We rent robot cells for handling and spot welding to suppliers of car bodies. Units change site several times a year and get rough treatment, so we want a heavy-duty, floor-mounted six-axis industrial arm of our own pattern.

1. Volume is 200 arms a year, at a middle price: reliability counts for more than the last saving.
2. It carries 165 kg on the flange, with the load's centre up to 200 mm in front of it and 100 mm off its axis.
3. The wrist centre reaches at least 2.3 m from the waist axis, in every direction round the base.
4. Speeds are at least 80°/s on waist, shoulder and elbow, 110°/s on the next two axes and 180°/s at the flange.
5. It repeats a position within ±0.5 mm.
6. The tool face follows ISO 9409-1-125-6-M10. Customers need a 6 bar air coupling on the forearm.
7. Floors have eight M20 studs on a 700 mm circle, 32° and 49° to each side of the cross centreline, at both ends. A replacement arm must find the old position.
8. Our 400 V controller cabinet stands apart and connects through two size 16 B connectors. The arm is to be IP54.
9. Every axis holds its load when power fails. One person can free any single axis with the cabinet dead.
10. Waist, shoulder and elbow have mechanical end stops.
11. A damaged wrist can be exchanged on site without dismantling the rest.
12. Each arm comes with a bolt-on test weight of at least 100 kg for checks between hires.
13. Arm and test weight together stay under 1,600 kg, with fixed points for lifting gear.

The maker is a general machine builder with sheet-metal, welding, machining, gear-cutting, moulding and paint departments. It buys from foundries, forges, heat treaters, extruders, electronics assemblers and drive-component suppliers.

# The design

**What the load asks of each axis**

I size the main axes with the load's centre 250 mm out instead of 200 mm, to keep some margin. With the arm stretched forward, load and links then put about 10,000 Nm on the shoulder and 3,860 Nm on the elbow. Both are estimates until the links are weighed.

At the wrist, the brief's load centre lies √(440² + 100²) = 451 mm from the bend axis. That makes 165 × 9.81 × 0.451 = 730 Nm on bend or roll, before the wrist's own weight. About the flange axis it is 165 × 9.81 × 0.1 = 162 Nm.

**Getting 2.3 m of reach**

The shoulder sits 380 mm in front of the waist axis. The lower arm is 1,110 mm long, and the wrist centre is 1,090 mm along a forearm set 150 mm above the elbow. With the lower arm at its forward limit of 76°, reach is 380 + 1,110 × sin 76° + √(1,090² + 150²) = 2,557 mm. A shoulder on the waist axis would give only 2,177 mm.

The lower arm stands on one side of the shoulder. A fork would need a second bearing at each joint, whereas the reducers' paired angular-contact bearings already carry an overhung link. The price is twist, because the load's plane lies 260 mm from the middle of the arm's section. The arm is therefore a closed box, about 270 × 150 mm at mid-length with 16 mm walls, and not an open channel.

**Halving the shoulder's burden**

A 5.5 kW servo motor of 35 Nm through 193:1 gives 35 × 193 × 0.8 = 5,400 Nm. That is about half of the 10,000 Nm, so the arm needs balancing.

A counterweight on a 0.5 m lever would have to weigh 5,200 / (9.81 × 0.5) = 1,060 kg, which breaks the mass limit. I use a spring balancer behind the shoulder, pulling on a 245 mm crank. At full forward lean it pulls 21.6 kN on a 241 mm lever, or 5,200 Nm, and leaves the drive about 4,800 Nm.

Three nested springs provide 46 N/mm together. The outer one works up to about 765 MPa, so they are silicon-chromium spring steel, peened and preset. A single spring of the same outside diameter fails either way:
- In 23 mm wire it would run at about 1,020 MPa.
- In 24 mm wire it would be solid at about 298 mm, where only 277 mm is left at full stretch.

A stop ring on the rod lands on the barrel's cap when the balancer is off the robot, so the end cover never holds the springs.

**A waist that turns fully and lets cables through**

A motor on the waist axis would block the centre and force the cables round the outside. The motor therefore stands 150 mm off the axis and drives a hollow reducer through a 22-tooth pinion and a 78-tooth gear. A tube of 68 mm bore carries the 26 mm power and 16 mm signal cables. Each runs free for 1.4 m from its clip in the pedestal to the grommet in the tube, so half a turn twists it by 180 / 1.4 = 130° per metre.

A fixed stop would take its own width out of the full turn. Here a dog tips over between two polyurethane buffers and stops the turret just beyond ±180°. The dog is meant to bend in a crash and be replaced. Shoulder and elbow meet 40 mm buffers 2° beyond their software limits.

**Keeping motors and cables out of the wrist**

Three 9.7 kg motors at the wrist would add 29 × 9.81 × 1.09 = 310 Nm to the elbow and bring cables to the place most likely to be hit. They sit behind the forearm root instead, and drive through three shafts, one inside the other. The innermost is 18 mm thick and carries 1,500 / 75 / 0.8 = 25 Nm at peak. At its 13.2 mm spline relief that is 55 MPa.

The forearm tube is fixed, and the roll reducer sits at its front. A turning forearm would need large bearings at its root and could not have the gusset that stiffens it there. Where the gusset ends, the 154/128 mm tube sees 9 MPa from the payload alone.

Bend and flange drives turn the corner through mitre gears. Three equal spur gears then carry the flange drive 115 mm forward inside the tilting body. The wrist plugs on to two splined shafts and is held by twelve M8 screws, which settles the site exchange.

**Ratios, torque and play**

All six reducers are bought cycloidal units, because they stand 2.5 times their rated torque for short peaks. At 3,000 rpm the ratios allow 106, 93, 105, 145, 137 and 240°/s, from waist to flange. Rated torques are 3,900, 5,400, 4,300, 940, 990 and 570 Nm.

Gear play ahead of a reducer is divided by its ratio. On the bend axis, 0.24 mm at the spur wheel's 63 mm radius becomes 0.02 mm at the load.

The main flange with least in hand is the elbow's output. Nine M16 screws on a 90 mm radius, at 115 kN each and friction of 0.15, hold 14 kNm against a peak of 10.75 kNm. Pilots centre the reducers and a diamond pin sets the angle; a round pin would compete with the pilot.

**Iron, steel and the processes for 200 a year**

The ten structural pieces are sand-cast ductile iron. Welded boxes would need many fitted plates and stress relief, and 200 sets a year repay the patterns. Casting asks for 1.5° of draft, 3 mm of stock on machined seats and openings for the cores. The turret's leg is cored too, with walls of 42 and 36 mm, and has 20 mm fillets at its root.

Spur gears are 16MnCr5, hobbed and case-hardened, with the flanks honed by a gear works. Shafts are turned from 42CrMo4, with hardened raceways. The mitre gears are bought. Flat covers and the motor plate are laser-cut.

**Cables, air and dead-cabinet release**

From the turret, a 22 mm power cable and a 12 mm signal cable run in a 44 mm conduit through the lower arm's hollow to a box at the elbow. Clamps hold the conduit clear of the cast edges.

Six guarded buttons beside the connectors release one brake each, fed by a 24 V pack if the cabinet is dead. A block under the gear case, just behind the forearm root, has an 8 mm air bore and M16 × 1.5 ports. A bare port would give the customer nothing to plug into, so the front one carries a quick coupling. In an M12 thread, that bore would leave the coupling a wall of only about 1 mm.

**Building and exchanging it**

Pedestal, waist drive and turret go together first, then the shoulder drive, lower arm and elbow. Forearm and wrist are built on the bench and added as groups. The preloaded balancer follows, then conduit and plugs. Paired 6 mm gauge holes at each joint restore its zero after an exchange.

**Check against the brief**

- **Volume and price:** the processes suit 200 a year; not costed. Reliability is not shown: the lives of reducers, gears and springs must be worked out.
- **Payload:** met on calculated holding torque in forward reach. Roll is the tightest wrist axis, with 210 Nm left for the wrist's own weight. Reaching over its own back takes about the whole shoulder rating, so that is for passing through only. The tilting load on the reducers' bearings is still to be checked with their supplier.
- **Reach:** met, 2,557 mm and ±180°.
- **Speed:** the gearing meets every figure; loaded cycles are to be tested. Raising the worst load at 80°/s takes 4,800 × 1.4 / 0.8 = 8.4 kW at the shoulder and 3,860 × 1.4 / 0.8 = 6.8 kW at the elbow, each from a 5.5 kW motor, so only in short strokes.
- **Repeatability:** to be tested.
- **Tool face:** met: the standard's six M10 threads on a 125 mm circle, with five more between them, 80 mm bore, 10 mm pin hole.
- **Air:** missed. The forearm has its coupling, but nothing feeds it. A hose from the pedestal to the block still needs an inlet, a loop that follows the waist's turn and a way past the elbow; the conduit may have to grow for it.
- **Floor:** the stud pattern is met. Two reamed 12 mm holes take locating pins; how well a replacement repeats is to be tested.
- **Supply and IP54:** both connectors are provided; sealing is to be tested.
- **Holding:** met by calculation. The shoulder brake holds 55 × 193 = 10,600 Nm, against about 5,400 at worst while the balancer works. With the balancer lost it faces 10,000, a thin margin; whether it holds even then must be checked once the links are weighed. The elbow's holds 9,400 Nm against 3,860, and the wrist's 1,740, 1,840 and 1,050 Nm against 730, 730 and 162 before its own weight.
- **Single-axis release:** possible only with a 24 V pack plugged into the power connector; the pack is not part of the arm, nor in the model yet. I mean to send one with each arm, to be kept charged beside the cell. A freed shoulder or elbow drops under load and must be propped first, which a plate at the buttons must say.
- **End stops:** provided on all three axes, but not shown to bear a crash. At 90°/s the payload alone brings ½ × 165 × 4.1² = 1,400 J to the shoulder's 20 mm thick buffer, so 70 kN or more. The stops must be sized for that before impact is tested.
- **Wrist exchange:** met: twelve screws and two splines part it. Too heavy to hold by hand, the wrist still needs a lifting point.
- **Test weight:** met, about 125 kg from its volume. It does not prove the full 165 kg, and it clears the wrist by only about 3 mm at full bend, an estimate to be checked.
- **Mass:** to be confirmed by weighing; the design figure is 1,390 kg with the test weight.
- **Lifting points:** missed. The foot has four M24 pads, but the brackets that screw to them are still to be designed. They must keep the arm from tipping as it is lifted, and be delivered with it. The test weight goes on as two drums of about 94 and 29 kg, too heavy to hold up by hand while they are screwed on. Each has an M12 thread for an eye bolt in its rim, level with its centre of mass. The eye bolt comes with the weight and is taken out before the arm moves.

The turret's leg is the casting to watch. I estimate 180 MPa at its root with the main axes at peak torque over the back, to be confirmed by strain measurement. Before release it must be set against the fatigue strength of the iron, whose grade is still open. The life of the wrist's hub bearing also needs a test.

The air line, the lifting brackets, the wrist's lifting point, the 24 V pack, the plate at the release buttons and the drums' eye bolt are not yet in the model that follows. All hold up its release.

design.py (build123d, millimetres) builds the pieces and their assembly, and ends with product, the parts list, where each made piece names the folder of its shop programs. Its other words: bodies: what moves as one, the first standing still; joins: how the copies of a body hold; joints: a tree, each at 0 in the pose drawn; stops: copies that meet at the end of a range; loops: pins that close a linkage; couples: gears, screws, belts and cables; followers: pushed along until they touch; springs: their two ends; cables: drawn only; order: each copy with the way it comes from, and how far; show: about six seconds of the product at work; stands: false if it is held, hung or bolted down; mounted: what a wall, door or bench holds; pushed: stays until it is moved on; yearly: how many are made in a year; spec: the ratings, loads, sizes and flows of such a product; drives: what moves each axis; tools: tool points with their payload; tolerances: datums, sizes and fits that matter, by piece. Part 1 of 6:

FILE: design.py
"""Six-axis industrial arm for 165 kg, with a spring balancer, three remote wrist drives and a test weight on its flange."""

import functools
import math
from types import SimpleNamespace as Sizes

from build123d import *


# ---------------------------------------------------------------- axes and pose
SHOULDER_REACH, SHOULDER_HEIGHT = 380, 725
ARM_LENGTH = 1110
FOREARM_OFFSET, FOREARM_LENGTH = 150, 1090
FLANGE_REACH = 240
WAIST_POSE, LEAN, DROOP, ROLL_POSE, BEND_POSE = 15, 28, 23.5, 8, 57

# ---------------------------------------------------------------- shop sizes
STOCK, DRAFT, LEAD_IN, EDGE = 3, 1.5, 0.8, 0.5
HEAVY, PRESS, TIGHT, SNUG, SLIP, EASY = 0.08, 0.04, 0.02, 0.01, 0.04, 0.2  # on the diameter; heavy: turned faces; press: ground ones; tight: a keyed hub, an outer ring or a needle cup (N6); snug: an inner ring, or under a raceway (h6)
PITCH = {3: 0.5, 4: 0.7, 5: 0.8, 6: 1, 8: 1.25, 10: 1.5, 12: 1.75, 16: 2, 20: 2.5, 24: 3}
CLEAR = {3: 3.4, 4: 4.5, 5: 5.5, 6: 6.6, 8: 9, 10: 11, 12: 13.5, 16: 17.5, 20: 22}
CAP_HEAD = {3: (5.5, 2.5), 4: (7, 3), 5: (8.5, 4), 6: (10, 5), 8: (13, 6), 10: (16, 8), 12: (18, 10), 16: (24, 14)}  # ISO 4762: head, key
COUNTERBORE = {5: 10, 6: 11, 8: 15, 10: 18, 12: 20, 16: 26, 20: 42}
CIRCLIP = {d: Sizes(groove=groove, slot=slot, t=t, b=b, lug=lug, grams=grams) for d, groove, slot, t, b, lug, grams in (  # DIN 471 and 472
    (15, 14.3, 1.1, 1, 2.2, 3.6, 0.7), (18, 17, 1.3, 1.2, 2.4, 3.9, 1.1), (35, 33, 1.6, 1.5, 3.9, 5.6, 4.1), (45, 42.5, 1.85, 1.75, 4.7, 6.7, 7.5), (55, 52, 2.15, 2, 5.4, 7.2, 11.4),
    (47, 49.5, 1.85, 1.75, 4.4, 6.4, 6.5), (62, 65, 2.15, 2, 5.5, 7.3, 11), (68, 71, 2.65, 2.5, 6.1, 7.8, 16), (72, 75, 2.65, 2.5, 6.4, 7.8, 20), (80, 83.5, 2.65, 2.5, 7, 8.5, 23))}
KEY, LOW_KEY = Sizes(w=6, h=6, length=20, sunk=3.5, hub=2.8), Sizes(w=12, h=6, length=25, sunk=3.9, hub=2.2)  # DIN 6885-1 for shafts of 17 to 22; DIN 6885-3 for 38 to 44
BACKLASH, SPLINE_MODULE, SPLINE_CLEAR, RUN_OUT = 0.06, 1, 0.15, 10  # backlash in modules, which leaves room for what the quench moves; room over a spline's tips; a relief for the hob
DOWEL, LARGE_DOWEL, TOOLING_HOLE, BACK_FACE = 8, 12, 8, 6
CLOCK_DEPTH, GAUGE_HOLE = 10, (6, 8)  # a dowel clocks each flange; a gauge with two pins bridges each joint at its zero
DIAMOND = (7.9, 1.5, 6)  # the head of a dowel that only sets an angle: over its two lands, their width, and across its relief
DOWEL_POSITION, JIG_POSITION = 0.02, 0.3  # position zones of holes that are reamed in one set-up, and of those drilled in a jig
SET_SCREW, TAPER_PLUG = (5, 6), (10, 1, 8)  # ISO 4026; DIN 906: thread, pitch, length
GREASE_PLUG, ACCESS_PLUG, SEALING_RING = (16, 1.5, 10), (24, 1.5, 12), (10.2, 14, 1)  # DIN 906, which seals on its thread and needs no face; DIN 7603, under each collar plug

# ---------------------------------------------------------------- servo motors
BIG_MOTOR = Sizes(square=180, corner=116, flange=20, circle=200, screw=12, spigot=114.3, spigot_h=5, shaft=35, shaft_l=79, key=(10, 3, 50), end_screw=(12, 25), washer=(45, 8),
                  flats=176, body=295, cap=120, length=340, stator=(103, 164, 40, 205), shield=237, bearing=(40, 80, 18), brake=(160, 44), encoder=(70, 36),
                  sockets=[((88, 0, -240), (1, 0, 0), 23), ((59, 0, -318), (1, 0, 0), 17)])
SMALL_MOTOR = Sizes(square=130, corner=82, flange=12, circle=145, screw=8, spigot=110, spigot_h=6, shaft=22, shaft_l=30, key=(6, 2.5, 18), end_screw=(8, 20), washer=(32, 5),
                    flats=118, body=140, cap=76, length=185, stator=(66, 110, 24, 86), shield=108, bearing=(25, 52, 12), brake=(104, 22), encoder=(50, 22),
                    sockets=[((16, 0, -185), (0, 0, -1), 17), ((-16, 0, -185), (0, 0, -1), 17)])
SOCKET_LENGTH, PLUG_LENGTH, PLUG_GRIP, SHAFT_SHORT, END_THREAD = 10, 32, 8, 2, 20  # a shaft ends short of its pinion's washer
PINION_PLAY = 0.02  # a bore of G7 on the motor's h6 shaft

# ---------------------------------------------------------------- cycloidal reducers: z = 0 is the face that the case is bolted on; dowel: the angle of the output's
WAIST_REDUCER = Sizes(d=390, flange=38, pilot=340, rear=30, nose=340, nose_h=62, carrier=320, face=91, sleeve=124, ratio=48, rated=3900, dowel=180,
                      case_circle=364, case_screw=12, case_angles=range(9, 360, 18), out_circle=285, out_screw=16, out_angles=(10, 35, 60, 120, 145, 225, 250, 275, 300, 325))
SHOULDER_REDUCER = Sizes(d=380, flange=38, pilot=320, rear=36, nose=332, nose_h=71, carrier=300, face=85, sleeve=54, ratio=193, rated=5400, dowel=180,
                         case_circle=356, case_screw=12, case_angles=range(9, 360, 18), out_circle=230, out_screw=16, out_angles=[g + a for g in (0, 120, 240) for a in (-36, -12, 12, 36)])
ELBOW_REDUCER = Sizes(d=325, flange=28, pilot=276, rear=46, nose=278, nose_h=46, carrier=252, face=61, sleeve=50, ratio=171, rated=4300, dowel=0,
                      case_circle=300, case_screw=12, case_angles=[11.25 + 22.5 * k for k in range(16)], out_circle=180, out_screw=16, out_angles=[g + a for g in (60, 180, 300) for a in (-30, 0, 30)])
ROLL_REDUCER = Sizes(d=204, flange=82, pilot=150, rear=6, nose=204, nose_h=82, carrier=136, face=104, sleeve=66, ratio=71, rated=1000, dowel=0, out_d=186, out_pilot=110,
                     case_circle=180, case_screw=8, case_angles=range(15, 360, 30), out_circle=164, out_screw=8, out_angles=range(15, 360, 30))
BEND_REDUCER = Sizes(d=200, flange=52, pilot=160, rear=6, nose=200, nose_h=52, carrier=144, face=60, sleeve=50, ratio=75, rated=1000, dowel=0,
                     case_circle=180, case_screw=8, case_angles=[11.25 + 22.5 * k for k in range(16)], out_circle=112, out_screw=10, out_angles=range(15, 360, 30))
TWIST_REDUCER = Sizes(d=170, flange=44, pilot=136, rear=6, nose=170, nose_h=44, carrier=124, face=52, sleeve=40, ratio=75, rated=600, dowel=0,
                      case_circle=152, case_screw=6, case_angles=range(15, 360, 30), out_circle=100, out_screw=8, out_angles=range(15, 360, 30))

# ---------------------------------------------------------------- pedestal
FOOT_R, FOOT_H, PEDESTAL_TOP_R, PEDESTAL_H, PEDESTAL_WALL = 385, 42, 264, 250, 18
CONE_FOOT_R, RIB_T, RIB_KNEE = 312, 24, (352, 128)
RIB_ANGLES = [a + half for half in (0, 180) for a in (-62, -18, 0, 18, 62)]
ANCHOR_R, ANCHOR_ANGLES = 350, [a + half for half in (0, 180) for a in (-49, -32, 32, 49)]
ANCHOR_STUD = 80  # the part that is grouted into the foundation is left out
FOOT_DOWEL_ANGLES = (9, 189)  # holes that find the place again when a robot is exchanged
# The robot travels folded as it stands, without its weight, on two brackets with fork pockets and sling eyes, which come off once it is on its studs.
LIFT_THREAD, LIFT_PAD, LIFT_ANGLES = 24, 52, [a + half for half in (0, 180) for a in (-40.5, 40.5)]  # their four pads lie round its centre of mass, and each bears its whole weight
SUMP_Z, SEAL_BOSS_Z, SUMP_DRAIN = (204, 216), 200, (36, 269.5)  # the floor under the waist's grease; angle and radius of its drain
DOG_RING_R, DOG_CIRCLE, DOG_ANGLES = 248, 464, range(0, 360, 15)  # M16: three hold the waist's stop, the others take those with which a user narrows its range
CLIP_POST, CLIP_AT, CLIP_REACH, CLIP_T = (48, 24), (15, 190, 118), 23, 1.5  # holds the fixed end of the risers' loops
PANEL_AT, PANEL_SLOPE, PANEL_W, PANEL_H = (312, 134), 19, 210, 186  # a pad at the front and one at the back
WINDOW_W, WINDOW_H, BAY_DEPTH = 160, 136, 34
PANEL_SCREWS = [(x, y) for x in (-93, 93) for y in (-80, 0, 80)]
PANEL_T, GASKET_FREE, GASKET_T, SPACER_D = 5, 6, 4, 10  # spacers stop the foam's squeeze at a third
EARTH_AT, EARTH_BOSS_R, EARTH_DEPTH, LOCK_WASHER = (-66, -54), 16, 30, (6.4, 11, 0.7)  # in a corner of the rear window
BOARD_W, BOARD_H, BOARD_T, STANDOFF_H = 146, 80, 1.6, 10
BOARD_Y, BOARD_HOLES, BAY_HOLE = -18, [(x, y) for x in (-67, 67) for y in (-34, 34)], ((0, 48), 25)
BAY_LEADS, BOARD_CABLE_D, LEAD_D = (16, (180, 144, 108, 72, 36, 0, 270)), 8, 3  # round the board's cable: six buttons and the backup cell
INLET_PLACES, INLET_CUTOUT, INLET_SCREWS = [(-38, 0), (38, 0)], (36, 82), [(x, y) for x in (-16, 16) for y in (-51.5, 51.5)]  # size 16 B bulkhead housings
CELL_AT, CELL_PEGS = (-62, 26), [(6, -2.75), (-6, -49.25)]  # a holder for one AA cell
BOARD_PLUGS = [(x, -13) for x in range(-46, 40, 17)]  # one for each release button
BUTTON_PLACES, BUTTON_THREAD, BUTTON_DEPTH = [(72, y) for y in range(50, -51, -20)], (12, 0.75), 18  # brake release, axes 1 to 6

# ---------------------------------------------------------------- turret
DISC_R, DISC_Z, SHELF_Z, DECK_Z, TURRET_PARTING = 235, 335, 392, 430, 412
CARRIER_Z = PEDESTAL_H + WAIST_REDUCER.face
WAIST_MODULE, WAIST_TEETH, WAIST_GEAR_Z, WAIST_GEAR_W = 3, (22, 78), 358, 28
WAIST_MOTOR_Y, WAIST_MOTOR_Z, WAIST_PAD = WAIST_MODULE * sum(WAIST_TEETH) / 2, 450, 186
GEAR_ROOM_R, GEAR_ROOM_Z, WAIST_BOLT_Z = 125, 392, 405
CENTRE_GEAR_BORE, TUBE_D, TUBE_BORE, TUBE_FLANGE, TUBE_LENGTH, TUBE_SEAL = 120, 80, 68, (108, 5), 232, (80, 100, 10)
TUBE_Z, TUBE_CIRCLE, TUBE_ANGLES, TUBE_BUSH = DECK_Z - 2, 95, (30, 150, 270), (385, 20)
TUBE_HOLE = 5.8  # ISO 273 coarse for M5, as the tube centres itself in the deck
RISERS, WAIST_PORTS = {"power": (-12, 6), "signal": (16, -8)}, [(-82, 12), (82, 24)]  # cables in the tube; grease in and out
DECK_DRAINS = (390, (22, 55, 140, 155, 229, 255, 290, 320))  # circle and angles
RING_R, SHOULDER_FACE, SHOULDER_MOTOR_Y, UPRIGHT_BACK = 197, -110, -40, 50
LEG_FOOT, LEG_RIB = [(-190, 402), (-120, 402)], Sizes(x=-172, t=14, out=28, top=570)
LEG_ROOM, LEG_WALLS = [(-380, 532, 6), (-218, 454, 20), (-170, 454, 20), (-196, 668, 6), (-262, 556, 190)], (42, 36)  # the leg is a cored box; its near and far walls
LEG_WINDOW, LEG_ROOT_R = [(-310, 520, 10), (-182, 520, 14), (-198, 636, 8)], 20  # the core's way out through the far wall, and the fillet round the root
LEG_WELL = Sizes(angle=190, r=188, length=78, width=32, depth=62, drain=(10, 64))  # cores out the disc between the two webs that carry the leg, whose hollow drains into it
LEG_TOOLING = [(-274, 533), (-202, 537), (-208, 600)]
SHELF = [(-150, -150, 0), (-86, -230, 60), (-86, -382, 10), (255, -382, 10), (255, 190, 40), (0, 190, 0)]
BALANCER_Y, TRUNNION = -200, (350, 695)
CHEEK_GAP, CHEEK_T, TRUNNION_BOSS_R = 153, 29, 66
CHEEK_Y, CHEEK_FRONTS = BALANCER_Y - CHEEK_GAP - CHEEK_T, [(-72, 462), (72, 500)]  # the far cheek ends before the cable tube
CONDUIT_D, CONDUIT_Z, CONDUIT_END_X, CLAMP_X, CLAMP_SCREW_RISE = 44, 432, 296, (-20, 184), 38
CONDUIT_BEND, CLAMP_OFF, CLAMP_SPACER = 80, 28, (8.4, 18, 60)  # the arm cable bends at three diameters, so the clamps stand off the cheek
CONDUIT_OFF = CLAMP_OFF + CLAMP_SPACER[2]
CONDUIT_THREAD, FITTING_BORE, CONDUIT_LUG_R = 50, 38, 35  # M50 x 1.5
ARM_CABLES = {"arm power": Sizes(d=22, off=-6.5, rise=36, hole=30), "arm signal": Sizes(d=12, off=11.5, rise=72, hole=20)}  # off the conduit's middle; over the deck; the far cheek's hole
ARM_GLAND_X = 25  # on the turret's box
STOP_BLOCK, STOP_Z, STOP_PAD_X, STOP_DOWEL = (70, 115, 45), 382, -242, 20  # strikes the dog on the pedestal, and the dowel takes the blow
STOP_NOSE, STOP_GRIP, STOP_THREAD = (30, 34), 18, 30  # the nose's width at its lower edge, and the height that it starts from
EYE_BOLT_AT = (110, -60)  # angle round the ring, and y; the eye is for hoisting the turret, but is rated above the whole robot's weight
DRAIN_AT = (250, 142)  # angle and radius in the motor's well, low behind the reducer
TURRET_BOX_AT, TURRET_BOX, TURRET_BOX_HOLES = (215, 90), (160, 150, 110), [(-20, -86), (-20, 86)]

# ---------------------------------------------------------------- lower arm: x along it, y to the front, z outward from the middle plane
ARM_UNDER, ARM_SEATS, ARM_FLOOR, ARM_FACE, ARM_WALL = 185, (195, 196), 228, 335, 16
SHOULDER_HUB_R, ELBOW_HUB_R, SHOULDER_RECESS_R, ELBOW_RECESS_R = 190, 157, 160, 130
CRANK, LUG_R = (10, -245), 56
ARM_FRONT, ARM_BACK, LUG_BLENDS = (560, 3162, -3000), (640, -1908, -1800), [(-112, -262, -60), (287, -397, -250)]
ARM_PROFILE = [(-260, 288, 0), (20, 296, 500), (240, ARM_FACE, 500), (945, ARM_FACE, 30), (1000, 278, 40), (1330, 272, 0)]
LUG_FACE, ARM_EDGE_R, SCREW_PAD = 290, 12, (42, 3)
ARM_CLAMPS_AT, ARM_CLAMP_Z, CLAMP_BOSS_R = [(143, -22, 0), (975, 35, -30)], 248, 12  # x, y and heading of the conduit's clamp at each window

# ---------------------------------------------------------------- end stops of axes 1 to 3
WAIST_SPAN, SHOULDER_SPAN, ELBOW_SPAN, OVERRUN = (-180, 180), (-76, 64), (-74, 100), 2  # the controller's limits; shoulder and elbow meet their buffers so far beyond
BUFFER, BUFFER_STUD, STOP_LUG, LUG_BED = (40, 20), (10, 15), (40, 56), (235, 21)  # a lug is cast under each hub of the lower arm, on a thicker bed
EAR_FACE = STOP_LUG[1] / 2 + BUFFER[1]
SHOULDER_STOP = Sizes(x=0, angle=40, r=214, z=149, ear=[(180, EAR_FACE), (233, EAR_FACE, 3), (233, 66, 12), (128, 146)], depth=(-44, -2),
                      horn=[(193, EAR_FACE), (233, EAR_FACE, 3), (233, 66, 12), (191, 98, 6), (174, 98, 3)], reach=60)
ELBOW_STOP = Sizes(x=ARM_LENGTH, angle=198, r=190, z=113, ear=[(145, EAR_FACE), (198, EAR_FACE, 2), (186, 66, 20), (112, 108)], depth=(-57, -2))
# The waist's dog tips over between two buffers, so that the turret makes its whole turn and is stopped just beyond it either way.
DOG, DOG_TAIL, DOG_SWING, DOG_AT, DOG_PIN = (30, 113, 25), 16, 24, (284, 24), (20, 55)  # width, length over its pin, thickness; radius and height of its inner face on the pin
DOG_BUFFER, DOG_BUFFER_AT, DOG_PLAY = 40, 78, 1
DOG_HOUSING, DOG_FLANGE, DOG_SLOTS, DOG_SCREW_ANGLES = (206, 326, 230, 100), (266, 30), ((200, 50), (100, 50)), (-15, 0, 15)  # radii, length, height; length and depth from above and from below

# ---------------------------------------------------------------- balancer: z along it to the back, from its trunnions
BARREL_R, BARREL_BAND_R, BARREL_BORE_R, BARREL_FRONT, BARREL_REAR = 126, 130, 111, -310, 183
CAP_SPIGOT, COVER_SPIGOT, BARREL_CIRCLE, CAP_T, BOSS_Y = 224, 228, 242, 32, 150
SPIGOT_BORE, SPIGOT_H, COVER_RECESS = 217, 5, 37  # cap and cover are hollow inside their spigots, to give the springs length
CAP_ANGLES, COVER_ANGLES, COVER_T, COVER_GRIP = range(15, 360, 30), range(30, 360, 60), 50, 36
ROD_D, BUSH_D, ROD_SHOULDER, ROD_END, EYE_R, EYE_T = 40, 48, 140, 681, 47, 40  # from the eye's centre
STOP_RING = (56, 14)  # it passes beside the shoulder's stop; off the robot it lands on the cap with the disc 4 short of the cover, so that the cover never holds the springs
EYE_END, EYE_THREAD, ROD_TIP, ROD_PIN, ROD_FLATS = ROD_SHOULDER - STOP_RING[1], (24, 44), (20, 38, 58), (6, 50), (36, 24, 594)  # tip and pin: diameter, depths in the eye; flats: across, length, place
WIPER, GREASE_ROOM, NIPPLE_ANGLE = (40, 50, 5), 9, 120  # a room between wiper and bush holds the rod's grease
DISC_AT, DISC_T, CUP_FLOOR = 686, 12, 621
GUIDE_LENGTH, GUIDE_BORE, GUIDE_SEAT = 175, 80, (85, 55)
# Springs of silicon-chromium steel, which their maker peens and presets
SPRINGS = [Sizes(d=214, wire=20, coils=9.5, free=750), Sizes(d=168, wire=16, coils=12, free=725), Sizes(d=130, wire=12, coils=16, free=760)]  # together 46 N/mm: 10 kN with the arm upright, 22 kN at full stretch
SPRING_SEAT, SPRING_STEP, SPRING_PLAY = -13, 3, 2  # the springs are squeezed in a press; a split spacer between stop ring and cap takes their load off the pins
PIN_CAP, PIN_CIRCLE, PIN_SEAT, PIN_PILOT, PIN_ANGLES = (88, 12), 68, 46, 25, range(45, 360, 90)
TRUNNION_BEARING, EYE_BEARING = (30, 62, 25), (35, 72, 28)

# ---------------------------------------------------------------- elbow and forearm: z along the forearm from above the elbow, x up
ELBOW_FACE, ELBOW_RING_R, ELBOW_WALL_Y, ELBOW_MOTOR_Y = -135, 166, 70, 88
HOOD_Z, FRAME_Z, MOTOR_Z, PLATE_T, CASE_FLOOR, CASE_FACE, CASE_HUB = 125, 165, 195, 12, 277, 294, 312
CASE_Z = MOTOR_Z + PLATE_T
CASE_OUTLINE = [(-172, -135, 40), (-40, -154, 200), (158, -154, 56), (158, 154, 56), (-40, 154, 200), (-172, 135, 40)]
CASE_BEVEL, TOP_SCREW, TOP_SCREW_Z, TOP_BOSS_R = [(160, 212), (119, 294)], (143, 0), 234, 14
CASE_SCREWS = [(-22, -134), (-22, 134), (-86, -122), (-86, 122), (-146, -104), (-146, 104)]
CASE_DOWELS, PLATE_SCREWS, CASE_DRAIN = [(-152, -50), (-52, 130)], [(2, -138), (2, 138), (-154, 50)], (-118, 62)
CASE_DOWEL_DEPTH = 14  # in gear case and elbow housing alike; the first dowel is round, the second a diamond pin
CASE_PAD, CASE_BOSS, CASE_PROUD = (92, 46, 50), (44, 28, 32), 5  # on its near side, for users' equipment and for the grease inlet: x, width, length
INPUT_TUBE_R, MOTOR_WAY, GLAND_AT = (28, 44), 8, (-296, -122)
HOOD_RECESS, HOOD_RECESS_Y = [(-20, 165, 8), (-67, 186, 8), (-84, 146, 8), (-37, 126, 8)], -145  # in the near side of the motors' hood
TUBE_FLAT = 35  # the twist motor leaves backward over this flat, between the other two
SPUR_MODULE, WRIST_MOTOR_TEETH, TWIST_TEETH, WRIST_MOTOR_ANGLE = 2, (36, 63), 30, 43.4
TWIST_GEAR_Z, BEND_GEAR_Z, ROLL_GEAR_Z, PINION_HUB_Z = (211, 228), (234, 250), (259, 275), 203
FOREARM_R, FOREARM_BORE_R, ROOT_R, ROOT_T, ROOT_CIRCLE, ROOT_SPIGOT, ROOT_ANGLES = 77, 64, 117, 18, 216, 134, range(-135, 136, 30)
ROLL_FACE, NOSE_R, NOSE_T, GUSSET = 660, 100, 22, (-142, 440, 22)
FOREARM_PAD, FOREARM_PAD_Z = (36, 44, 3), 593
NOSE_WALL, NOSE_SEAL_Z, NOSE_PORT_Z, NOSE_PORT_ANGLES = (630, 644), 635, 649, (30, 180)  # shuts in the roll reducer's grease
OUTER_TUBE, MIDDLE_TUBE, INNER_D = (62, 40), (38, 22), 18
ROLL_SPLINE, BEND_SPLINE, TWIST_SPLINE, SPLINE_LENGTH = 53, 33, 16, 18  # teeth of the splines on both ends of each drive shaft
OUTER_START, MIDDLE_START, INNER_START, MIDDLE_STOP, INNER_STOP = 252, 229.8, 208.2, 795, 828
ROLL_BEARING, ROLL_SEAL, OUTER_NEEDLES, MIDDLE_NEEDLES, MIDDLE_BEARING = (55, 80, 13), (60, 75, 8), (35, 42, 12), (18, 24, 12), (35, 62, 14)
ROLL_BEARING_Z, OUTER_NEEDLES_Z, MIDDLE_NEEDLES_Z, MIDDLE_BEARING_Z = 285, 265, 242, 748
OUTER_SEAL, MIDDLE_SEAL = (35, 42, 4), (18, 24, 3)  # behind the needle cups: they keep the grease of gear case, roll reducer and wrist apart
SLEEVE_DEPTH, WASHER_T, END_PLAY = 40, 1.5, 0.1
SERVICE_BLOCK, SERVICE_AT = (60, 50, 96), (-168, -60, 268)
SERVICE_SCREWS, STOP_SCREWS, WEIGHT_SCREWS = [(-17, 0), (17, 0)], [(-40, 0), (40, 0)], [(-14, 0), (14, 0)]
ELBOW_BOX_AT, ELBOW_BOX, ELBOW_BOX_HOLES = (-452, -22), (150, 190, 100), [(x, y) for x in (-35, 35) for y in (10, 70)]

# ---------------------------------------------------------------- wrist: from the wrist centre, y along the bend axis
NECK_START = ROLL_FACE + ROLL_REDUCER.face - FOREARM_LENGTH
NECK_FLANGE_R, NECK_FLANGE_T, NECK_R, NECK_BORE_R, HEAD_R, HEAD_NEAR, BEND_FACE, BEND_FLANGE_T = 93, 18, 70, 46.5, 71, -58, 82, 23
NECK_ROWS = [(-312, 70, 70), (-260, 70, 70), (-210, 70, 70), (-165, 69, 68), (-115, 62, 59), (-65, 54, 56), (-20, 53, 56)]  # z, half height, half width
BEND_MITRE = Sizes(module=3, teeth=28, face=16, bore=40, hub=58, back=74, toe=34, key=LOW_KEY, key_z=60, grub=64)
TWIST_MITRE = Sizes(module=2.5, teeth=20, face=11, bore=18, hub=34, back=42, toe=20, key=KEY, key_z=31.5, grub=None, end_screw=(6, 16), washer=(22, 5))
SHIM_T, CLIP_END = 1, 3  # a shim behind one gear of each mitre pair sets its backlash; a shaft's end beyond its gear
QUILL_D, QUILL_SEAT, QUILL_BORE, QUILL_BEARING, SPINDLE_BEARING, SPINDLE_BEARING_Z = 80, (96, 30), 60, (40, 68, 15), (45, 68, 12), 286
QUILL_SPACER = (62, 6)  # bore and length; it sets the quill's circlip back from the spindle's, whose lugs turn inside it
SPINDLE_TUBE, SPINDLE_NEEDLES, NEEDLE_THRUST, SPINDLE_HEAD, CHIP_ROOM = (50, 23), (20, 26, 12), (20, 35, 4), (26, 32), 6
HUB_D, HUB_END, CHEEK_IN, CHEEK_FLOOR, CHEEK_OUT, CHEEK_R, CHEEK_ROOM_R = 60, 91, -62, -84, -116, 69, (48, 40)
CROSS_BEARING, CROSS_BEARING_Y, CROSS_SPACER = (25, 47, 12), 45, 17  # an angular-contact pair, back to back
HUB_BEARING, HUB_SEAL, IDLER_BEARING = (60, 85, 13), (65, 80, 8), (15, 35, 11)
HUB_ROOT, HUB_LEAD, HUB_SEAL_Y, SEAL_RIM, SEAL_SLEEVE = 57, (1.2, 30), 61.5, (72, 2), 13.5  # the lead-in of hub and sleeve; bore and thickness of the rim that the seal stops on
ACCESS_D, ACCESS_Y = 26, 42  # the way of ram and driver to the last mitre gear, and its plug's face
CROSS_MODULE, CROSS_TEETH, CROSS_GEAR_Y, CROSS_END = 2.5, 23, (92, 109), 22
CROSS_SPAN = 2 * CROSS_MODULE * CROSS_TEETH
COVER_R, OVAL_T, COVER_SCREW_R, COVER_PLUGS = 64, 8, 56, [(CROSS_SPAN + 28, 0), (-36, 0)]
TWIST_FACE, TWIST_FLANGE_T, BARREL_6_R, MITRE_ROOM_R, BRACKET_Y, BRACKET_T, BRACKET_R = 165, 15, 37, 29, 138, 24, 80
BEAM_Z, BEAM_W, PAD_W = (104, 160), 72, 128  # the bend's torque passes from bracket to pad by four M12 and two dowels
BRACKET_SCREWS, BRACKET_DOWELS = [(z, x) for x in (-48, 48) for z in (118, 146)], [(132, -24), (132, 24)]
DOWEL_SLIP = 0.03  # those dowels are tight in the pad and slide into the bracket, which is reamed so much over size
FLANGE_D, FLANGE_BORE, FLANGE_CIRCLE, FLANGE_PIN, FLANGE_PIN_ANGLE = 160, (80, 8), 125, 10, 90  # ISO 9409-1-125-6-M10
FLANGE_ANGLES = [a for a in range(0, 360, 30) if a != FLANGE_PIN_ANGLE]  # the standard's six threads, and five between them

# ---------------------------------------------------------------- test weight
DRUM, DRUM_RECESS, LOWER_DRUM, LOWER_OFFSET, DRUM_FLAT = (330, 150), (FLANGE_D + 0.1, 24), (260, 68), -35, 161
DRUM_END, LOWER_PILOT, DRUM_TOOLING = DRUM[1] - DRUM_RECESS[1], (100, 10), [(60, -35), (60, 35), (12, -42), (12, 42)]
DRUM_ANGLES, LOWER_SCREWS, WEIGHT_GRIP = range(0, 360, 60), [(0, -100), (0, 100), (-95, 0)], 16
DRUM_LUG, LUG_SLOPE, TRIM_WEIGHT, LUG_Z, TRIM_Z = (30, 50, 26), 40, (25, 60, 90), -11, 27
LUG_BEVEL = (10, 35)  # width on the lug's top, and slope; it clears the wrist's neck at full bend
WEIGHT_EYE = Sizes(angle=45, thread=12, depth=24, seat=32, drum_z=53, lower_z=33)  # each drum hangs level from an eye bolt in its rim, which comes out before the arm moves


# ================================================================ frames of the links
def sin(a):
    return math.sin(math.radians(a))


def cos(a):
    return math.cos(math.radians(a))


def circle(d, angles, centre=(0, 0)):
    return [(centre[0] + d / 2 * cos(a), centre[1] + d / 2 * sin(a)) for a in angles]


def place(at, z, x=None):
    """A frame at a point whose z runs along the given way."""
    return Plane(at, x_dir=x or ((1, 0, 0) if abs(z[0]) < 0.5 else (0, 1, 0)), z_dir=z).location


def point(frame, *p):
    return (frame * Pos(*p)).position


def way(frame, *d):
    return (point(frame, *d) - frame.position).normalized()


def spin(angle):
    return Rot(0, 0, angle)


def radial(r, angle, z):
    """A frame on a cylinder about z, whose own z points outward."""
    return spin(angle) * place((r, 0, z), (1, 0, 0))


FLIP = Rot(180, 0, 0)
NEAR, FAR = (0, -1, 0), (0, 1, 0)
BASE = spin(-WAIST_POSE)
ARM = place((-SHOULDER_REACH, 0, SHOULDER_HEIGHT), NEAR, (sin(LEAN), 0, cos(LEAN)))
FORE = place(point(ARM, ARM_LENGTH, 0, 0), (-cos(DROOP), 0, -sin(DROOP)), (-sin(DROOP), 0, cos(DROOP))) * Pos(FOREARM_OFFSET, 0, 0)
WRIST = FORE * Pos(0, 0, FOREARM_LENGTH) * spin(ROLL_POSE)
HAND = WRIST * Rot(0, -BEND_POSE, 0)
EYE_AT, TRUNNION_AT = point(ARM, *CRANK, -BALANCER_Y), Vector(TRUNNION[0], BALANCER_Y, TRUNNION[1])
EYE_SPAN = (TRUNNION_AT - EYE_AT).length
BALANCER = Plane(TRUNNION_AT, x_dir=Vector(FAR).cross(TRUNNION_AT - EYE_AT), z_dir=TRUNNION_AT - EYE_AT).location
ROD = BALANCER * Pos(0, 0, -EYE_SPAN)
SPRING_FITTED = [round(DISC_AT - EYE_SPAN - BARREL_FRONT - SPRING_SEAT - 2 * SPRING_STEP * k, 2) for k in range(3)]

# Where each unit sits on the casting that carries it
FRONT_PANEL = place((0, -PANEL_AT[0], PANEL_AT[1]), (0, -cos(PANEL_SLOPE), sin(PANEL_SLOPE)))
REAR_PANEL = spin(180) * FRONT_PANEL
WAIST_SEAT, WAIST_MOTOR = Pos(0, 0, PEDESTAL_H), place((0, WAIST_MOTOR_Y, WAIST_MOTOR_Z), (0, 0, -1), FAR)
SHOULDER_SEAT = place((-SHOULDER_REACH, SHOULDER_FACE, SHOULDER_HEIGHT), NEAR)
SHOULDER_MOTOR = place((-SHOULDER_REACH, SHOULDER_MOTOR_Y, SHOULDER_HEIGHT), NEAR)
CHEEK_FACES = [place((TRUNNION[0], BALANCER_Y + s * (CHEEK_GAP + CHEEK_T - 2), TRUNNION[1]), (0, s, 0)) for s in (-1, 1)]
EYE_BOLT_SEAT = SHOULDER_SEAT * radial(RING_R + 6, EYE_BOLT_AT[0], SHOULDER_FACE - EYE_BOLT_AT[1])
DRAIN_SEAT = SHOULDER_MOTOR * spin(DRAIN_AT[0]) * Pos(DRAIN_AT[1], 0, -STOCK) * FLIP
CHEEK_PASSES = [place((TURRET_BOX_AT[0] + ARM_GLAND_X, BALANCER_Y + CHEEK_GAP + CHEEK_T, DECK_Z + c.rise), FAR) for c in ARM_CABLES.values()]
ARM_CLAMPS = [Pos(x, y, ARM_CLAMP_Z) * spin(heading) for x, y, heading in ARM_CLAMPS_AT]
DOG_SEAT, DOG_AXIS = spin(90) * WAIST_SEAT, place((DOG_AT[0], 0, DOG_AT[1]), (1, 0, 0))
DOG_BUFFERS = [DOG_AXIS * spin(s * DOG_SWING) * Pos(-s * (DOG[0] + DOG_BUFFER) / 2, DOG_BUFFER_AT) for s in (-1, 1)]
DOG_PINS = [axis * Pos(0, 0, DOG_HOUSING[1] - DOG_AT[0]) for axis in (DOG_AXIS, *DOG_BUFFERS)]
STOP_SEAT, TURRET_BOX_SEAT = place((STOP_PAD_X, 0, STOP_Z), (-1, 0, 0)), Pos(*TURRET_BOX_AT, DECK_Z)
WELL_MOUTH = spin(LEG_WELL.angle) * Pos(LEG_WELL.r, 0, DISC_Z)
ELBOW_SEAT, ELBOW_MOTOR = place((-FOREARM_OFFSET, ELBOW_FACE, 0), NEAR), place((-FOREARM_OFFSET, ELBOW_MOTOR_Y, 0), NEAR, (0, 0, -1))
ELBOW_BOX_SEAT = place((ELBOW_BOX_AT[0], ELBOW_WALL_Y, ELBOW_BOX_AT[1]), NEAR, (-sin(DROOP), 0, -cos(DROOP)))
CONDUIT_SEAT, ELBOW_DRAIN = place((GLAND_AT[0], ELBOW_WALL_Y, GLAND_AT[1]), NEAR), ELBOW_SEAT * place((-ELBOW_RING_R, 0, -ELBOW_REDUCER.rear - 3), (-1, 0, 0))
SERVICE_SEAT = place(SERVICE_AT, (-1, 0, 0))
WRIST_MOTORS = [*circle(SPUR_MODULE * sum(WRIST_MOTOR_TEETH), (-WRIST_MOTOR_ANGLE, WRIST_MOTOR_ANGLE)), (-SPUR_MODULE * TWIST_TEETH, 0)]  # roll, bend, twist
BEND_SEAT, TWIST_SEAT = place((0, BEND_FACE, 0), FAR, (0, 0, -1)), Pos(0, 0, TWIST_FACE)
CROSS_AXES = [place((0, 0, z), NEAR, (0, 0, 1)) for z in (0, CROSS_SPAN / 2, CROSS_SPAN)]  # on the bend axis, the idler's, the last
COVER_SCREWS = [*circle(2 * COVER_SCREW_R, (120, 180, 240)), *circle(2 * COVER_SCREW_R, (-60, 0, 60), (CROSS_SPAN, 0)), (CROSS_SPAN / 2, COVER_SCREW_R), (CROSS_SPAN / 2, -COVER_SCREW_R)]
ROOT_FACE, FOREARM_NOSE, NECK_SEAT = Pos(0, 0, CASE_FACE), Pos(0, 0, ROLL_FACE), Pos(0, 0, NECK_START) * FLIP
CLIP_SEATS = [place((s * CLIP_AT[0], *CLIP_AT[1:]), (0, 0, -1), (s, 0, 0)) for s in (1, -1)]
DRUM_FLATS = [place((DRUM_FLAT, 0, LUG_Z), (1, 0, 0)), place((-DRUM_FLAT, 0, TRIM_Z), (-1, 0, 0))]
# Each ear: where the lower arm's lug stands when it is stopped, and the side on which the ear then lies
SHOULDER_EARS = [(SHOULDER_SEAT * spin(90 - lean + SHOULDER_STOP.angle + s * OVERRUN), s) for lean, s in zip(SHOULDER_SPAN, (1, -1))]
ELBOW_EARS = [(ELBOW_SEAT * spin(limit + ELBOW_STOP.angle + s * OVERRUN), s) for limit, s in zip(ELBOW_SPAN, (-1, 1))]
SHOULDER_LUG, ELBOW_LUG = (Pos(stop.x, 0) * spin(stop.angle) * Pos(stop.r, 0, stop.z) for stop in (SHOULDER_STOP, ELBOW_STOP))
SHOULDER_BUFFERS = [at * place((SHOULDER_STOP.r, s * EAR_FACE, SHOULDER_STOP.z + SHOULDER_FACE), (0, -s, 0)) for at, s in SHOULDER_EARS]
ELBOW_BUFFERS = [ELBOW_LUG * place((0, s * STOP_LUG[1] / 2, 0), (0, s * cos(DRAFT), -sin(DRAFT))) for s in (-1, 1)]


# ================================================================ features
FEATURES = {}  # for each piece, what is cut on it, in order
_cuts = []


def piece(make):
    """Builds a piece once, and keeps the list of its machined features for the shop."""
    @functools.cache
    @functools.wraps(make)
    def built():
        _cuts.clear()
        part = make()
        FEATURES[make.__name__] = list(_cuts)
        return part
    return built


def note(kind, **sizes):
    _cuts.append(Sizes(kind=kind, **sizes))


def belt(wheels, grow=0):
    """The face inside a belt laid anticlockwise round wheels (x, y, r); a negative r lies outside it."""
    wheels, runs, edges = [(Vector(x, y), r + grow if r else 0) for x, y, r in wheels], [], []
    for (a, ra), (b, rb) in zip(wheels, wheels[1:] + wheels[:1]):
        out = (b - a).normalized().rotate(Axis.Z, -math.degrees(math.acos((ra - rb) / (b - a).length)))
        runs.append((a + out * ra, b + out * rb, out))
    for (_, start, before), (end, onward, after), (centre, r) in zip(runs[-1:] + runs[:-1], runs, wheels):
        if r:
            sweep = math.degrees(math.atan2(before.cross(after).Z, before.dot(after))) % math.copysign(360, r)
            edges.append(Edge.make_three_point_arc(start, centre + before.rotate(Axis.Z, sweep / 2) * r, end))
        edges.append(Edge.make_line(end, onward))
    return Face(Wire(edges))


def rounded(corners):
    """The face of a polygon whose corners are (x, y) or (x, y, radius)."""
    corners = [(Vector(c[0], c[1]), c[2] if len(c) > 2 else 0) for c in corners]
    if sum(a.cross(b).Z for (a, _), (b, _) in zip(corners, corners[1:] + corners[:1])) < 0:
        corners.reverse()
    wheels = []
    for (a, _), (p, r), (b, _) in zip(corners[-1:] + corners[:-1], corners, corners[1:] + corners[:1]):
        u, v = (a - p).normalized(), (b - p).normalized()
        centre = p + (u + v).normalized() * (r / sin(u.get_angle(v) / 2)) if r else p
        wheels.append((centre.X, centre.Y, math.copysign(r, v.cross(u).Z)))
    return belt(wheels)


def across(y):
    """The sketch plane square to y, with x and z as its axes; its normal points to the near side."""
    return Plane.XZ.offset(-y)


def revolved(profile, at=Location(), mode=Mode.ADD):
    """Adds the solid that a profile of (r, z) or (r, z, radius) sweeps about the z of a frame."""
    revolve(at * (Plane.XZ * rounded(profile)), Axis(at.position, way(at, 0, 0, 1)), mode=mode)


def chamfered(profile, edge=EDGE):
    """The profile with its square outside corners broken; a third number in a corner is a chamfer of its own."""
    turning, out = sum(a[0] * b[1] - a[1] * b[0] for a, b in zip(profile, profile[1:] + profile[:1])), []
    for a, p, b in zip(profile[-1:] + profile[:-1], profile, profile[1:] + profile[:1]):
        here, size = Vector(*p[:2]), p[2] if len(p) > 2 else edge
        u, v = Vector(*a[:2]) - here, Vector(*b[:2]) - here
        if size and p[0] and v.cross(u).Z * turning > 0 and abs(u.get_angle(v) - 90) < 1 and min(u.length, v.length) > 1.9 * size:
            out += [tuple(here + w.normalized() * size)[:2] for w in (u, v)]
        else:
            out.append(tuple(p[:2]))
    return out


def turned(profile, edge=EDGE):
    """The body of a lathe piece, with a lead-in on each edge."""
    note("profile", points=chamfered(profile, edge))
    revolved(_cuts[-1].points)


def tube(inner, outer, z0, z1):
    return [(inner / 2, z0), (outer / 2, z0), (outer / 2, z1), (inner / 2, z1)]


def cut_away(tools):
    add([solid for tool in tools for solid in tool.solids()], mode=Mode.SUBTRACT)


def swept(profile):
    return Solid.revolve(Plane.XZ * rounded(profile), 360, Axis.Z)


def seat(at, d, top, floor, rough=0, lead=None, island=0):
    """A milled round seat about the z of a frame, from top down to floor. rough: the diameter that is open already; lead: the height of its chamfered mouth; island: a spigot that stays."""
    note("seat", at=at, d=d, top=top, floor=floor, rough=rough, lead=lead, island=island)
    r, inner = d / 2, island / 2
    wall = [(r, top)] if lead is None else [(r, lead - LEAD_IN), (r + LEAD_IN + 0.2, lead + 0.2), (r, lead + 0.2)] + [(r, top)] * (top > lead + 0.2)
    cut_away([at * swept([(inner, floor), (r, floor), *wall, (inner, wall[-1][1])])])


def spigot_lead(at, d, size, angle):
    """A shallow chamfer on the end of a milled spigot, z = 0 of a frame."""
    note("lead", at=at, d=d, size=size, angle=angle)
    cut_away([at * swept([(d / 2 - size, 0), (d / 2 + 1, -(size + 1) * cos(angle) / sin(angle)), (d / 2 + 1, 0)])])


def slot(at, length, width, depth):
    """A milled slot with round ends along the x of a frame, down from its z = 0."""
    note("slot", at=at * Pos(0, 0, -depth), length=length, width=width, depth=depth)
    extrude(at * belt([(s * (length - width) / 2, 0, width / 2) for s in (-1, 1)]), -depth, mode=Mode.SUBTRACT)


def faced(at, width, height, top, centre=(0, 0)):
    """A milled flat: all that stands above z = 0 of a frame, inside a rectangle."""
    note("face", at=at * Pos(*centre), width=width, height=height, top=top)
    cut_away([at * Pos(*centre) * Solid.make_box(width, height, top, Plane((-width / 2, -height / 2, 0)))])


def holes(at, spots, d, depth, above=0, ream=False, sink=0, flat=False):
    """Drilled holes down the z of a frame. above: metal that stands over that frame; sink: a countersink's diameter; flat: a flat floor."""
    note("holes", at=at, spots=list(spots), d=d, depth=depth, above=above, ream=ream, sink=sink, flat=flat, tap=0)
    mouth = [(d / 2, (d - sink) / 2), (sink / 2, 0)] if sink else [(d / 2, above)]
    tool = swept([(0, -depth - (0 if flat else 0.3 * d)), (d / 2, -depth), *mouth, (0, mouth[-1][1])])
    cut_away([at * Pos(*s) * tool for s in spots])

def tapped(at, spots, d, depth, above=0, pitch=0):
    """Tapped holes, drilled three pitches deeper than their thread."""
    pitch = pitch or PITCH[d]
    core, bottom = round(d - pitch, 1), depth + 3 * pitch
    note("holes", at=at, spots=list(spots), d=core, depth=bottom, above=above, ream=False, sink=0, flat=False, tap=d, pitch=pitch, tap_depth=depth)
    tool = swept([(0, -bottom - 0.3 * core), (core / 2, -bottom), (core / 2, -depth), (d / 2, -depth), (d / 2, above), (0, above)])
    cut_away([at * Pos(*s) * tool for s in spots])


def screw_holes(at, spots, size, grip, sunk):
    """Clearance holes under counterbores whose floors lie on z = 0 of a frame."""
    holes(at, spots, CLEAR[size], grip + 1, above=sunk)
    holes(at, spots, COUNTERBORE[size], 0, above=sunk, flat=True)


def grease_ports(at, spots, depth, above=0, bore=6, plug=TAPER_PLUG, run_on=0):
    """For taper plugs, which seal on their thread."""
    d, pitch, length = plug
    tapped(at, spots, d, length + run_on, above, pitch)
    holes(at, spots, bore, depth, above)


def case_dowel(r):
    return circle(r.case_circle, [0])


def output_dowel(r):
    return circle(r.out_circle, [r.dowel])


def clocked(face, spots):
    """The hole for a flange's dowel, in the face that is z = 0 of a frame."""
    holes(face, spots, DOWEL, CLOCK_DEPTH + 0.5, ream=True)


def zero_mark(at):
    """One of the two holes that stand in line when a joint is at its zero."""
    holes(at, [(0, 0)], *GAUGE_HOLE, above=1.5, ream=True)


def drafted(face, reach, length):
    """Takes the draft off a cast face, z = 0 of a frame whose origin lies on the parting and along whose x the pattern is drawn."""
    drop = reach * sin(DRAFT) / cos(DRAFT)
    extrude(face * (Plane.XZ * rounded([(-reach, -drop), (0, 0), (reach, -drop), (reach, 5), (-reach, 5)])), length, both=True, mode=Mode.SUBTRACT)


def ears(places, corners, z0, z1):
    """The two cast ears that end a joint's travel, one the mirror of the other."""
    for at, side in places:
        extrude(at * Pos(0, 0, z0) * rounded([(x, side * y, *radius) for x, y, *radius in corners]), z1 - z0)


def stop_lug(at):
    """A drafted lug under the lower arm, which has its named size at the height of its buffers, z = 0 of a frame."""
    tip = BUFFER[0] / 2 + 1
    with BuildSketch(Plane(at * Pos(0, 0, -tip))) as end:
        RectangleRounded(*[size - 2 * tip * sin(DRAFT) / cos(DRAFT) for size in STOP_LUG], 3)
    extrude(end.sketch, ARM_UNDER + 2 - at.position.Z + tip, taper=-DRAFT)


def back_faced(at, d, cutter, arc=360):
    """The back of a flange, under its screws' heads, as a disc cutter leaves it: down to diameter d, over an arc about +x, below z = 0 of a frame."""
    note("undercut", at=at, d=d, cutter=cutter, arc=arc, width=BACK_FACE)
    ring = Solid.revolve(Plane.XZ * rounded(tube(d, d + 2 * cutter, -BACK_FACE, 0)), arc, Axis.Z)
    cut_away([at * spin(-arc / 2) * ring])
    if arc < 360:
        cut_away([at * Pos(*end, -BACK_FACE) * Solid.make_cylinder(cutter / 2, BACK_FACE) for end in circle(d + cutter, (-arc / 2, arc / 2))])


def circlip_groove(d, z, at=Location(), below=False):
    """A groove to DIN 471 or 472, from z upward or downward."""
    clip = CIRCLIP[d]
    z, inside = z - clip.slot * below, clip.groove > d
    note("groove", at=at, d=clip.groove, mouth=d, z=z, width=clip.slot, inside=inside)
    cut_away([at * swept(tube(d - 2, clip.groove, z, z + clip.slot) if inside else tube(clip.groove, d + 2, z, z + clip.slot))])


def relief(d, mouth, z0, z1, inside=False):
    """A wide groove down, or in a bore up, to diameter d."""
    note("groove", d=d, mouth=mouth, z=z0, width=z1 - z0, inside=inside)
    revolved(tube(mouth - 2, d, z0, z1) if inside else tube(d, mouth + 2, z0, z1), mode=Mode.SUBTRACT)


def key_seat(d, z, key=KEY):
    """The frame of a key's underside in a shaft along z."""
    return place((d / 2 - key.sunk, 0, z), (1, 0, 0), (0, 0, 1))


def keyway(d, z, key=KEY):
    note("keyway", at=key_seat(d, z, key), length=key.length, width=key.w, depth=key.sunk)
    extrude(key_seat(d, z, key) * belt([(s * (key.length - key.w) / 2, 0, key.w / 2) for s in (-1, 1)]), 2 * key.sunk, mode=Mode.SUBTRACT)


def hub_keyway(bore, z0, z1, width=KEY.w, deep=KEY.hub):
    note("broach", section={"type": "keyway", "w": width, "to": round(bore / 2 + deep, 2)}, z0=z0, z1=z1)
    cut_away([Solid.make_box(bore / 2 + deep, width, z1 - z0, Plane((0, -width / 2, z0)))])


def flank(module, teeth, backlash, steps):
    """Radius and half angle (radians) along an involute flank of 20 degrees, from the root to the tip."""
    pitch = module * teeth / 2
    base, root, involute = pitch * cos(20), pitch - 1.25 * module, lambda a: math.tan(a) - a
    start = max(base, root)
    half = (math.pi * module - 2 * backlash) / (4 * pitch) + involute(math.radians(20))
    radii = [start + (pitch + module - start) * k / steps for k in range(steps + 1)]
    return [(r, half - involute(math.acos(min(base / r, 1)))) for r in [root] * (root < base - 0.01) + radii]


def flank_edges(side):
    return [Edge.make_three_point_arc(*side[-5::2])] + [Edge.make_line(*side[:2])] * (len(side) > 5)


def spur_teeth(module, teeth, z0, z1):
    """Hobbed teeth, with one on +x."""
    backlash = BACKLASH * module
    note("hob", module=module, teeth=teeth, z0=z0, z1=z1, backlash=backlash)
    points, edges = flank(module, teeth, backlash, 4), []
    for k in range(teeth):
        at = lambda r, a, n=k: Vector(r * math.cos(a + n * math.tau / teeth), r * math.sin(a + n * math.tau / teeth), z0)
        up, down = [at(r, a) for r, a in points], [at(r, -a, k + 1) for r, a in points]
        edges += flank_edges(up) + flank_edges(down)
        outside = at(points[-1][0] + module, math.pi / teeth)
        edges += [Edge.make_line(up[0], down[0]), Edge.make_line(up[-1], outside), Edge.make_line(outside, down[-1])]
    gaps = [Solid.extrude(Face(w), (0, 0, z1 - z0)) for w in Wire.combine(edges)]
    cut_away(gaps)


def tip_r(module, teeth):
    return module * (teeth / 2 + 1)


def spline_tips(teeth):
    return 2 * tip_r(SPLINE_MODULE, teeth)


def spline_bore(teeth):
    return SPLINE_MODULE * (teeth - 1)


def shaft_spline(teeth, end, inner, run_out=RUN_OUT):
    """An involute spline from a shaft's end to the z of its inner end, and the relief behind it."""
    relief(SPLINE_MODULE * (teeth - 2.8), spline_tips(teeth), *sorted((inner, inner + math.copysign(run_out, inner - end))))
    spur_teeth(SPLINE_MODULE, teeth, *sorted((end, inner)))


def hub_spline(teeth, z0, z1):
    """The broached mate of a spline, which slides on to it and centres on its flanks."""
    points = flank(SPLINE_MODULE, teeth, -SNUG, 4)
    points.append((points[-1][0] + SPLINE_CLEAR, points[-1][1]))
    sides = [[Vector(r * math.cos(a), s * r * math.sin(a), z0) for r, a in points] for s in (-1, 1)]
    outline = [p.rotate(Axis.Z, 360 * k / teeth) for k in range(teeth) for p in sides[0] + sides[1][::-1]]
    note("broach", section={"type": "polygon", "outline": [[round(p.X, 3), round(p.Y, 3)] for p in outline]}, z0=z0, z1=z1)
    edges = [edge for side in sides for edge in (*flank_edges(side[:-1]), Edge.make_line(*side[-2:]))] + [Edge.make_line(sides[0][k], sides[1][k]) for k in (0, -1)]
    space = Solid.extrude(Face(Wire(edges)), (0, 0, z1 - z0))
    cut_away([spin(360 * k / teeth) * space for k in range(teeth)])


def mesh(phase, teeth, mate, toward):
    """Where a tooth of the mate stands, which lies in the direction toward from a gear that has a tooth at phase."""
    return toward + 180 + 180 / mate - (phase - toward) * teeth / mate


# ================================================================ castings, each as poured and as machined
@functools.cache
def pedestal_casting():
    top, (under, floor), pocket, hole = PEDESTAL_H - 4, SUMP_Z, WAIST_REDUCER.pilot / 2 - STOCK, TUBE_D / 2 + STOCK
    with BuildPart() as casting:
        revolved([(CONE_FOOT_R - PEDESTAL_WALL + 8, -STOCK), (FOOT_R, -STOCK), (FOOT_R - 2, FOOT_H, 6), (CONE_FOOT_R, FOOT_H, 12), (PEDESTAL_TOP_R, top, 10),
                  (DOG_RING_R + 2, top), (DOG_RING_R, PEDESTAL_H + STOCK), (pocket, PEDESTAL_H + STOCK), (pocket - 1, floor, 2), (hole + 1, floor), (hole, SEAL_BOSS_Z),
                  (hole + 20, SEAL_BOSS_Z, 3), (hole + 26, under, 3), (PEDESTAL_TOP_R - PEDESTAL_WALL + 9, under, 16)])
        rib = rounded([(CONE_FOOT_R - 4, FOOT_H - 8), (FOOT_R - 4, FOOT_H - 8), (*RIB_KNEE, 150), (PEDESTAL_TOP_R - 2, top - 6), (PEDESTAL_TOP_R - 6, top - 8)])
        with BuildPart(mode=Mode.PRIVATE) as one:
            extrude(Plane.XZ * rib, RIB_T, both=True)
            extrude(Plane.YZ * rounded([(-RIB_T / 2 - 3, 0), (RIB_T / 2 + 3, 0), (RIB_T / 2 - 4, top), (4 - RIB_T / 2, top)]), FOOT_R, mode=Mode.INTERSECT)
            fillet(one.edges().filter_by(lambda e: e.center().X > CONE_FOOT_R and e.center().Z > FOOT_H and abs(e.center().Y) > 5), 5)
        add([spin(a) * one.part for a in RIB_ANGLES])
        fillet(casting.edges(Select.NEW), 3)
        for panel, depth in ((FRONT_PANEL, BAY_DEPTH), (REAR_PANEL, 80)):
            with BuildSketch(Plane(panel)):
                RectangleRounded(PANEL_W + 12, PANEL_H + 12, 14)
            extrude(amount=-62)
            fillet(casting.edges(Select.NEW), 3)
            with BuildSketch(Plane(panel)):
                RectangleRounded(WINDOW_W, WINDOW_H, 12)
            extrude(amount=-depth, mode=Mode.SUBTRACT)
        with BuildSketch(Plane(FRONT_PANEL).offset(-BAY_DEPTH - PEDESTAL_WALL)):
            RectangleRounded(WINDOW_W, WINDOW_H, 12)
        extrude(amount=-30, mode=Mode.SUBTRACT)
        revolved([(0, -60), (EARTH_BOSS_R + 1, -60), (EARTH_BOSS_R, -EARTH_DEPTH, 2), (0, -EARTH_DEPTH)], REAR_PANEL * Pos(*EARTH_AT))
        with BuildSketch(Plane((0, *CLIP_AT[1:]))):
            RectangleRounded(*CLIP_POST, 5)
        extrude(amount=under + 2 - CLIP_AT[2], taper=-DRAFT)
    return casting.part


WAIST_DRAIN = radial(SUMP_DRAIN[1], SUMP_DRAIN[0], SUMP_Z[1])
WAIST_ZERO = 140  # the angle of its gauge holes
PEDESTAL_TOOLING = circle(WAIST_REDUCER.case_circle, WAIST_REDUCER.case_angles[::2])


@piece
def make_pedestal():
    r = WAIST_REDUCER
    with BuildPart() as pedestal:
        add(pedestal_casting())
        seat(FLIP, 2 * FOOT_R + 10, STOCK, 0, rough=2 * (CONE_FOOT_R - PEDESTAL_WALL))
        seat(WAIST_SEAT, 2 * DOG_RING_R + 6, STOCK, 0, rough=r.pilot - 12)
        seat(WAIST_SEAT, r.pilot, 0, -r.rear - 1, rough=r.pilot - 10, lead=0)
        seat(Pos(0, 0, SUMP_Z[1]), TUBE_SEAL[1], 0, -TUBE_SEAL[2] - 1, rough=TUBE_D + 2, lead=0)
        holes(WAIST_SEAT, PEDESTAL_TOOLING, TOOLING_HOLE, PEDESTAL_H - SUMP_Z[0] + 1, above=STOCK)
        tapped(WAIST_SEAT, circle(r.case_circle, r.case_angles), r.case_screw, 32)
        clocked(WAIST_SEAT, case_dowel(r))
        tapped(WAIST_SEAT, circle(DOG_CIRCLE, DOG_ANGLES), 16, 28)
        grease_ports(WAIST_DRAIN, [(0, 0)], SUMP_DRAIN[1] - r.pilot / 2 + 5, 3, 9)
        zero_mark(radial(PEDESTAL_TOP_R + 4, WAIST_ZERO, PEDESTAL_H - 20))
        for face in CLIP_SEATS:
            tapped(face, [(0, 0)], 6, 15)
        screw_holes(Pos(0, 0, FOOT_H - 2), circle(2 * ANCHOR_R, ANCHOR_ANGLES), 20, FOOT_H, 3)
        holes(Pos(0, 0, FOOT_H - 2), circle(2 * ANCHOR_R, LIFT_ANGLES), LIFT_PAD, 0, above=3, flat=True)
        tapped(Pos(0, 0, FOOT_H - 2), circle(2 * ANCHOR_R, LIFT_ANGLES), LIFT_THREAD, FOOT_H + 4)
        for panel in (FRONT_PANEL, REAR_PANEL):
            tapped(panel, PANEL_SCREWS, 6, 14)
        holes(Pos(0, 0, FOOT_H), circle(2 * ANCHOR_R, FOOT_DOWEL_ANGLES), LARGE_DOWEL, FOOT_H + 2, ream=True)
        tapped(REAR_PANEL * Pos(0, 0, -EARTH_DEPTH), [EARTH_AT], 6, 12)
        bay = FRONT_PANEL * Pos(0, 0, -BAY_DEPTH)
        tapped(bay * Pos(0, BOARD_Y), BOARD_HOLES, 3, 8)
        holes(bay, [BAY_HOLE[0]], BAY_HOLE[1], PEDESTAL_WALL + 1)
    return pedestal.part


def cheek_outline(toe, knee):
    """A cheek that carries the balancer's trunnion, with a lug for the conduit's elbow."""
    return belt([(toe, SHELF_Z + 16, 14), (250, SHELF_Z + 16, 14), (CONDUIT_END_X, CONDUIT_Z, CONDUIT_LUG_R), (356, 483, -40), (*TRUNNION, TRUNNION_BOSS_R), (toe + 2, knee, 16)])
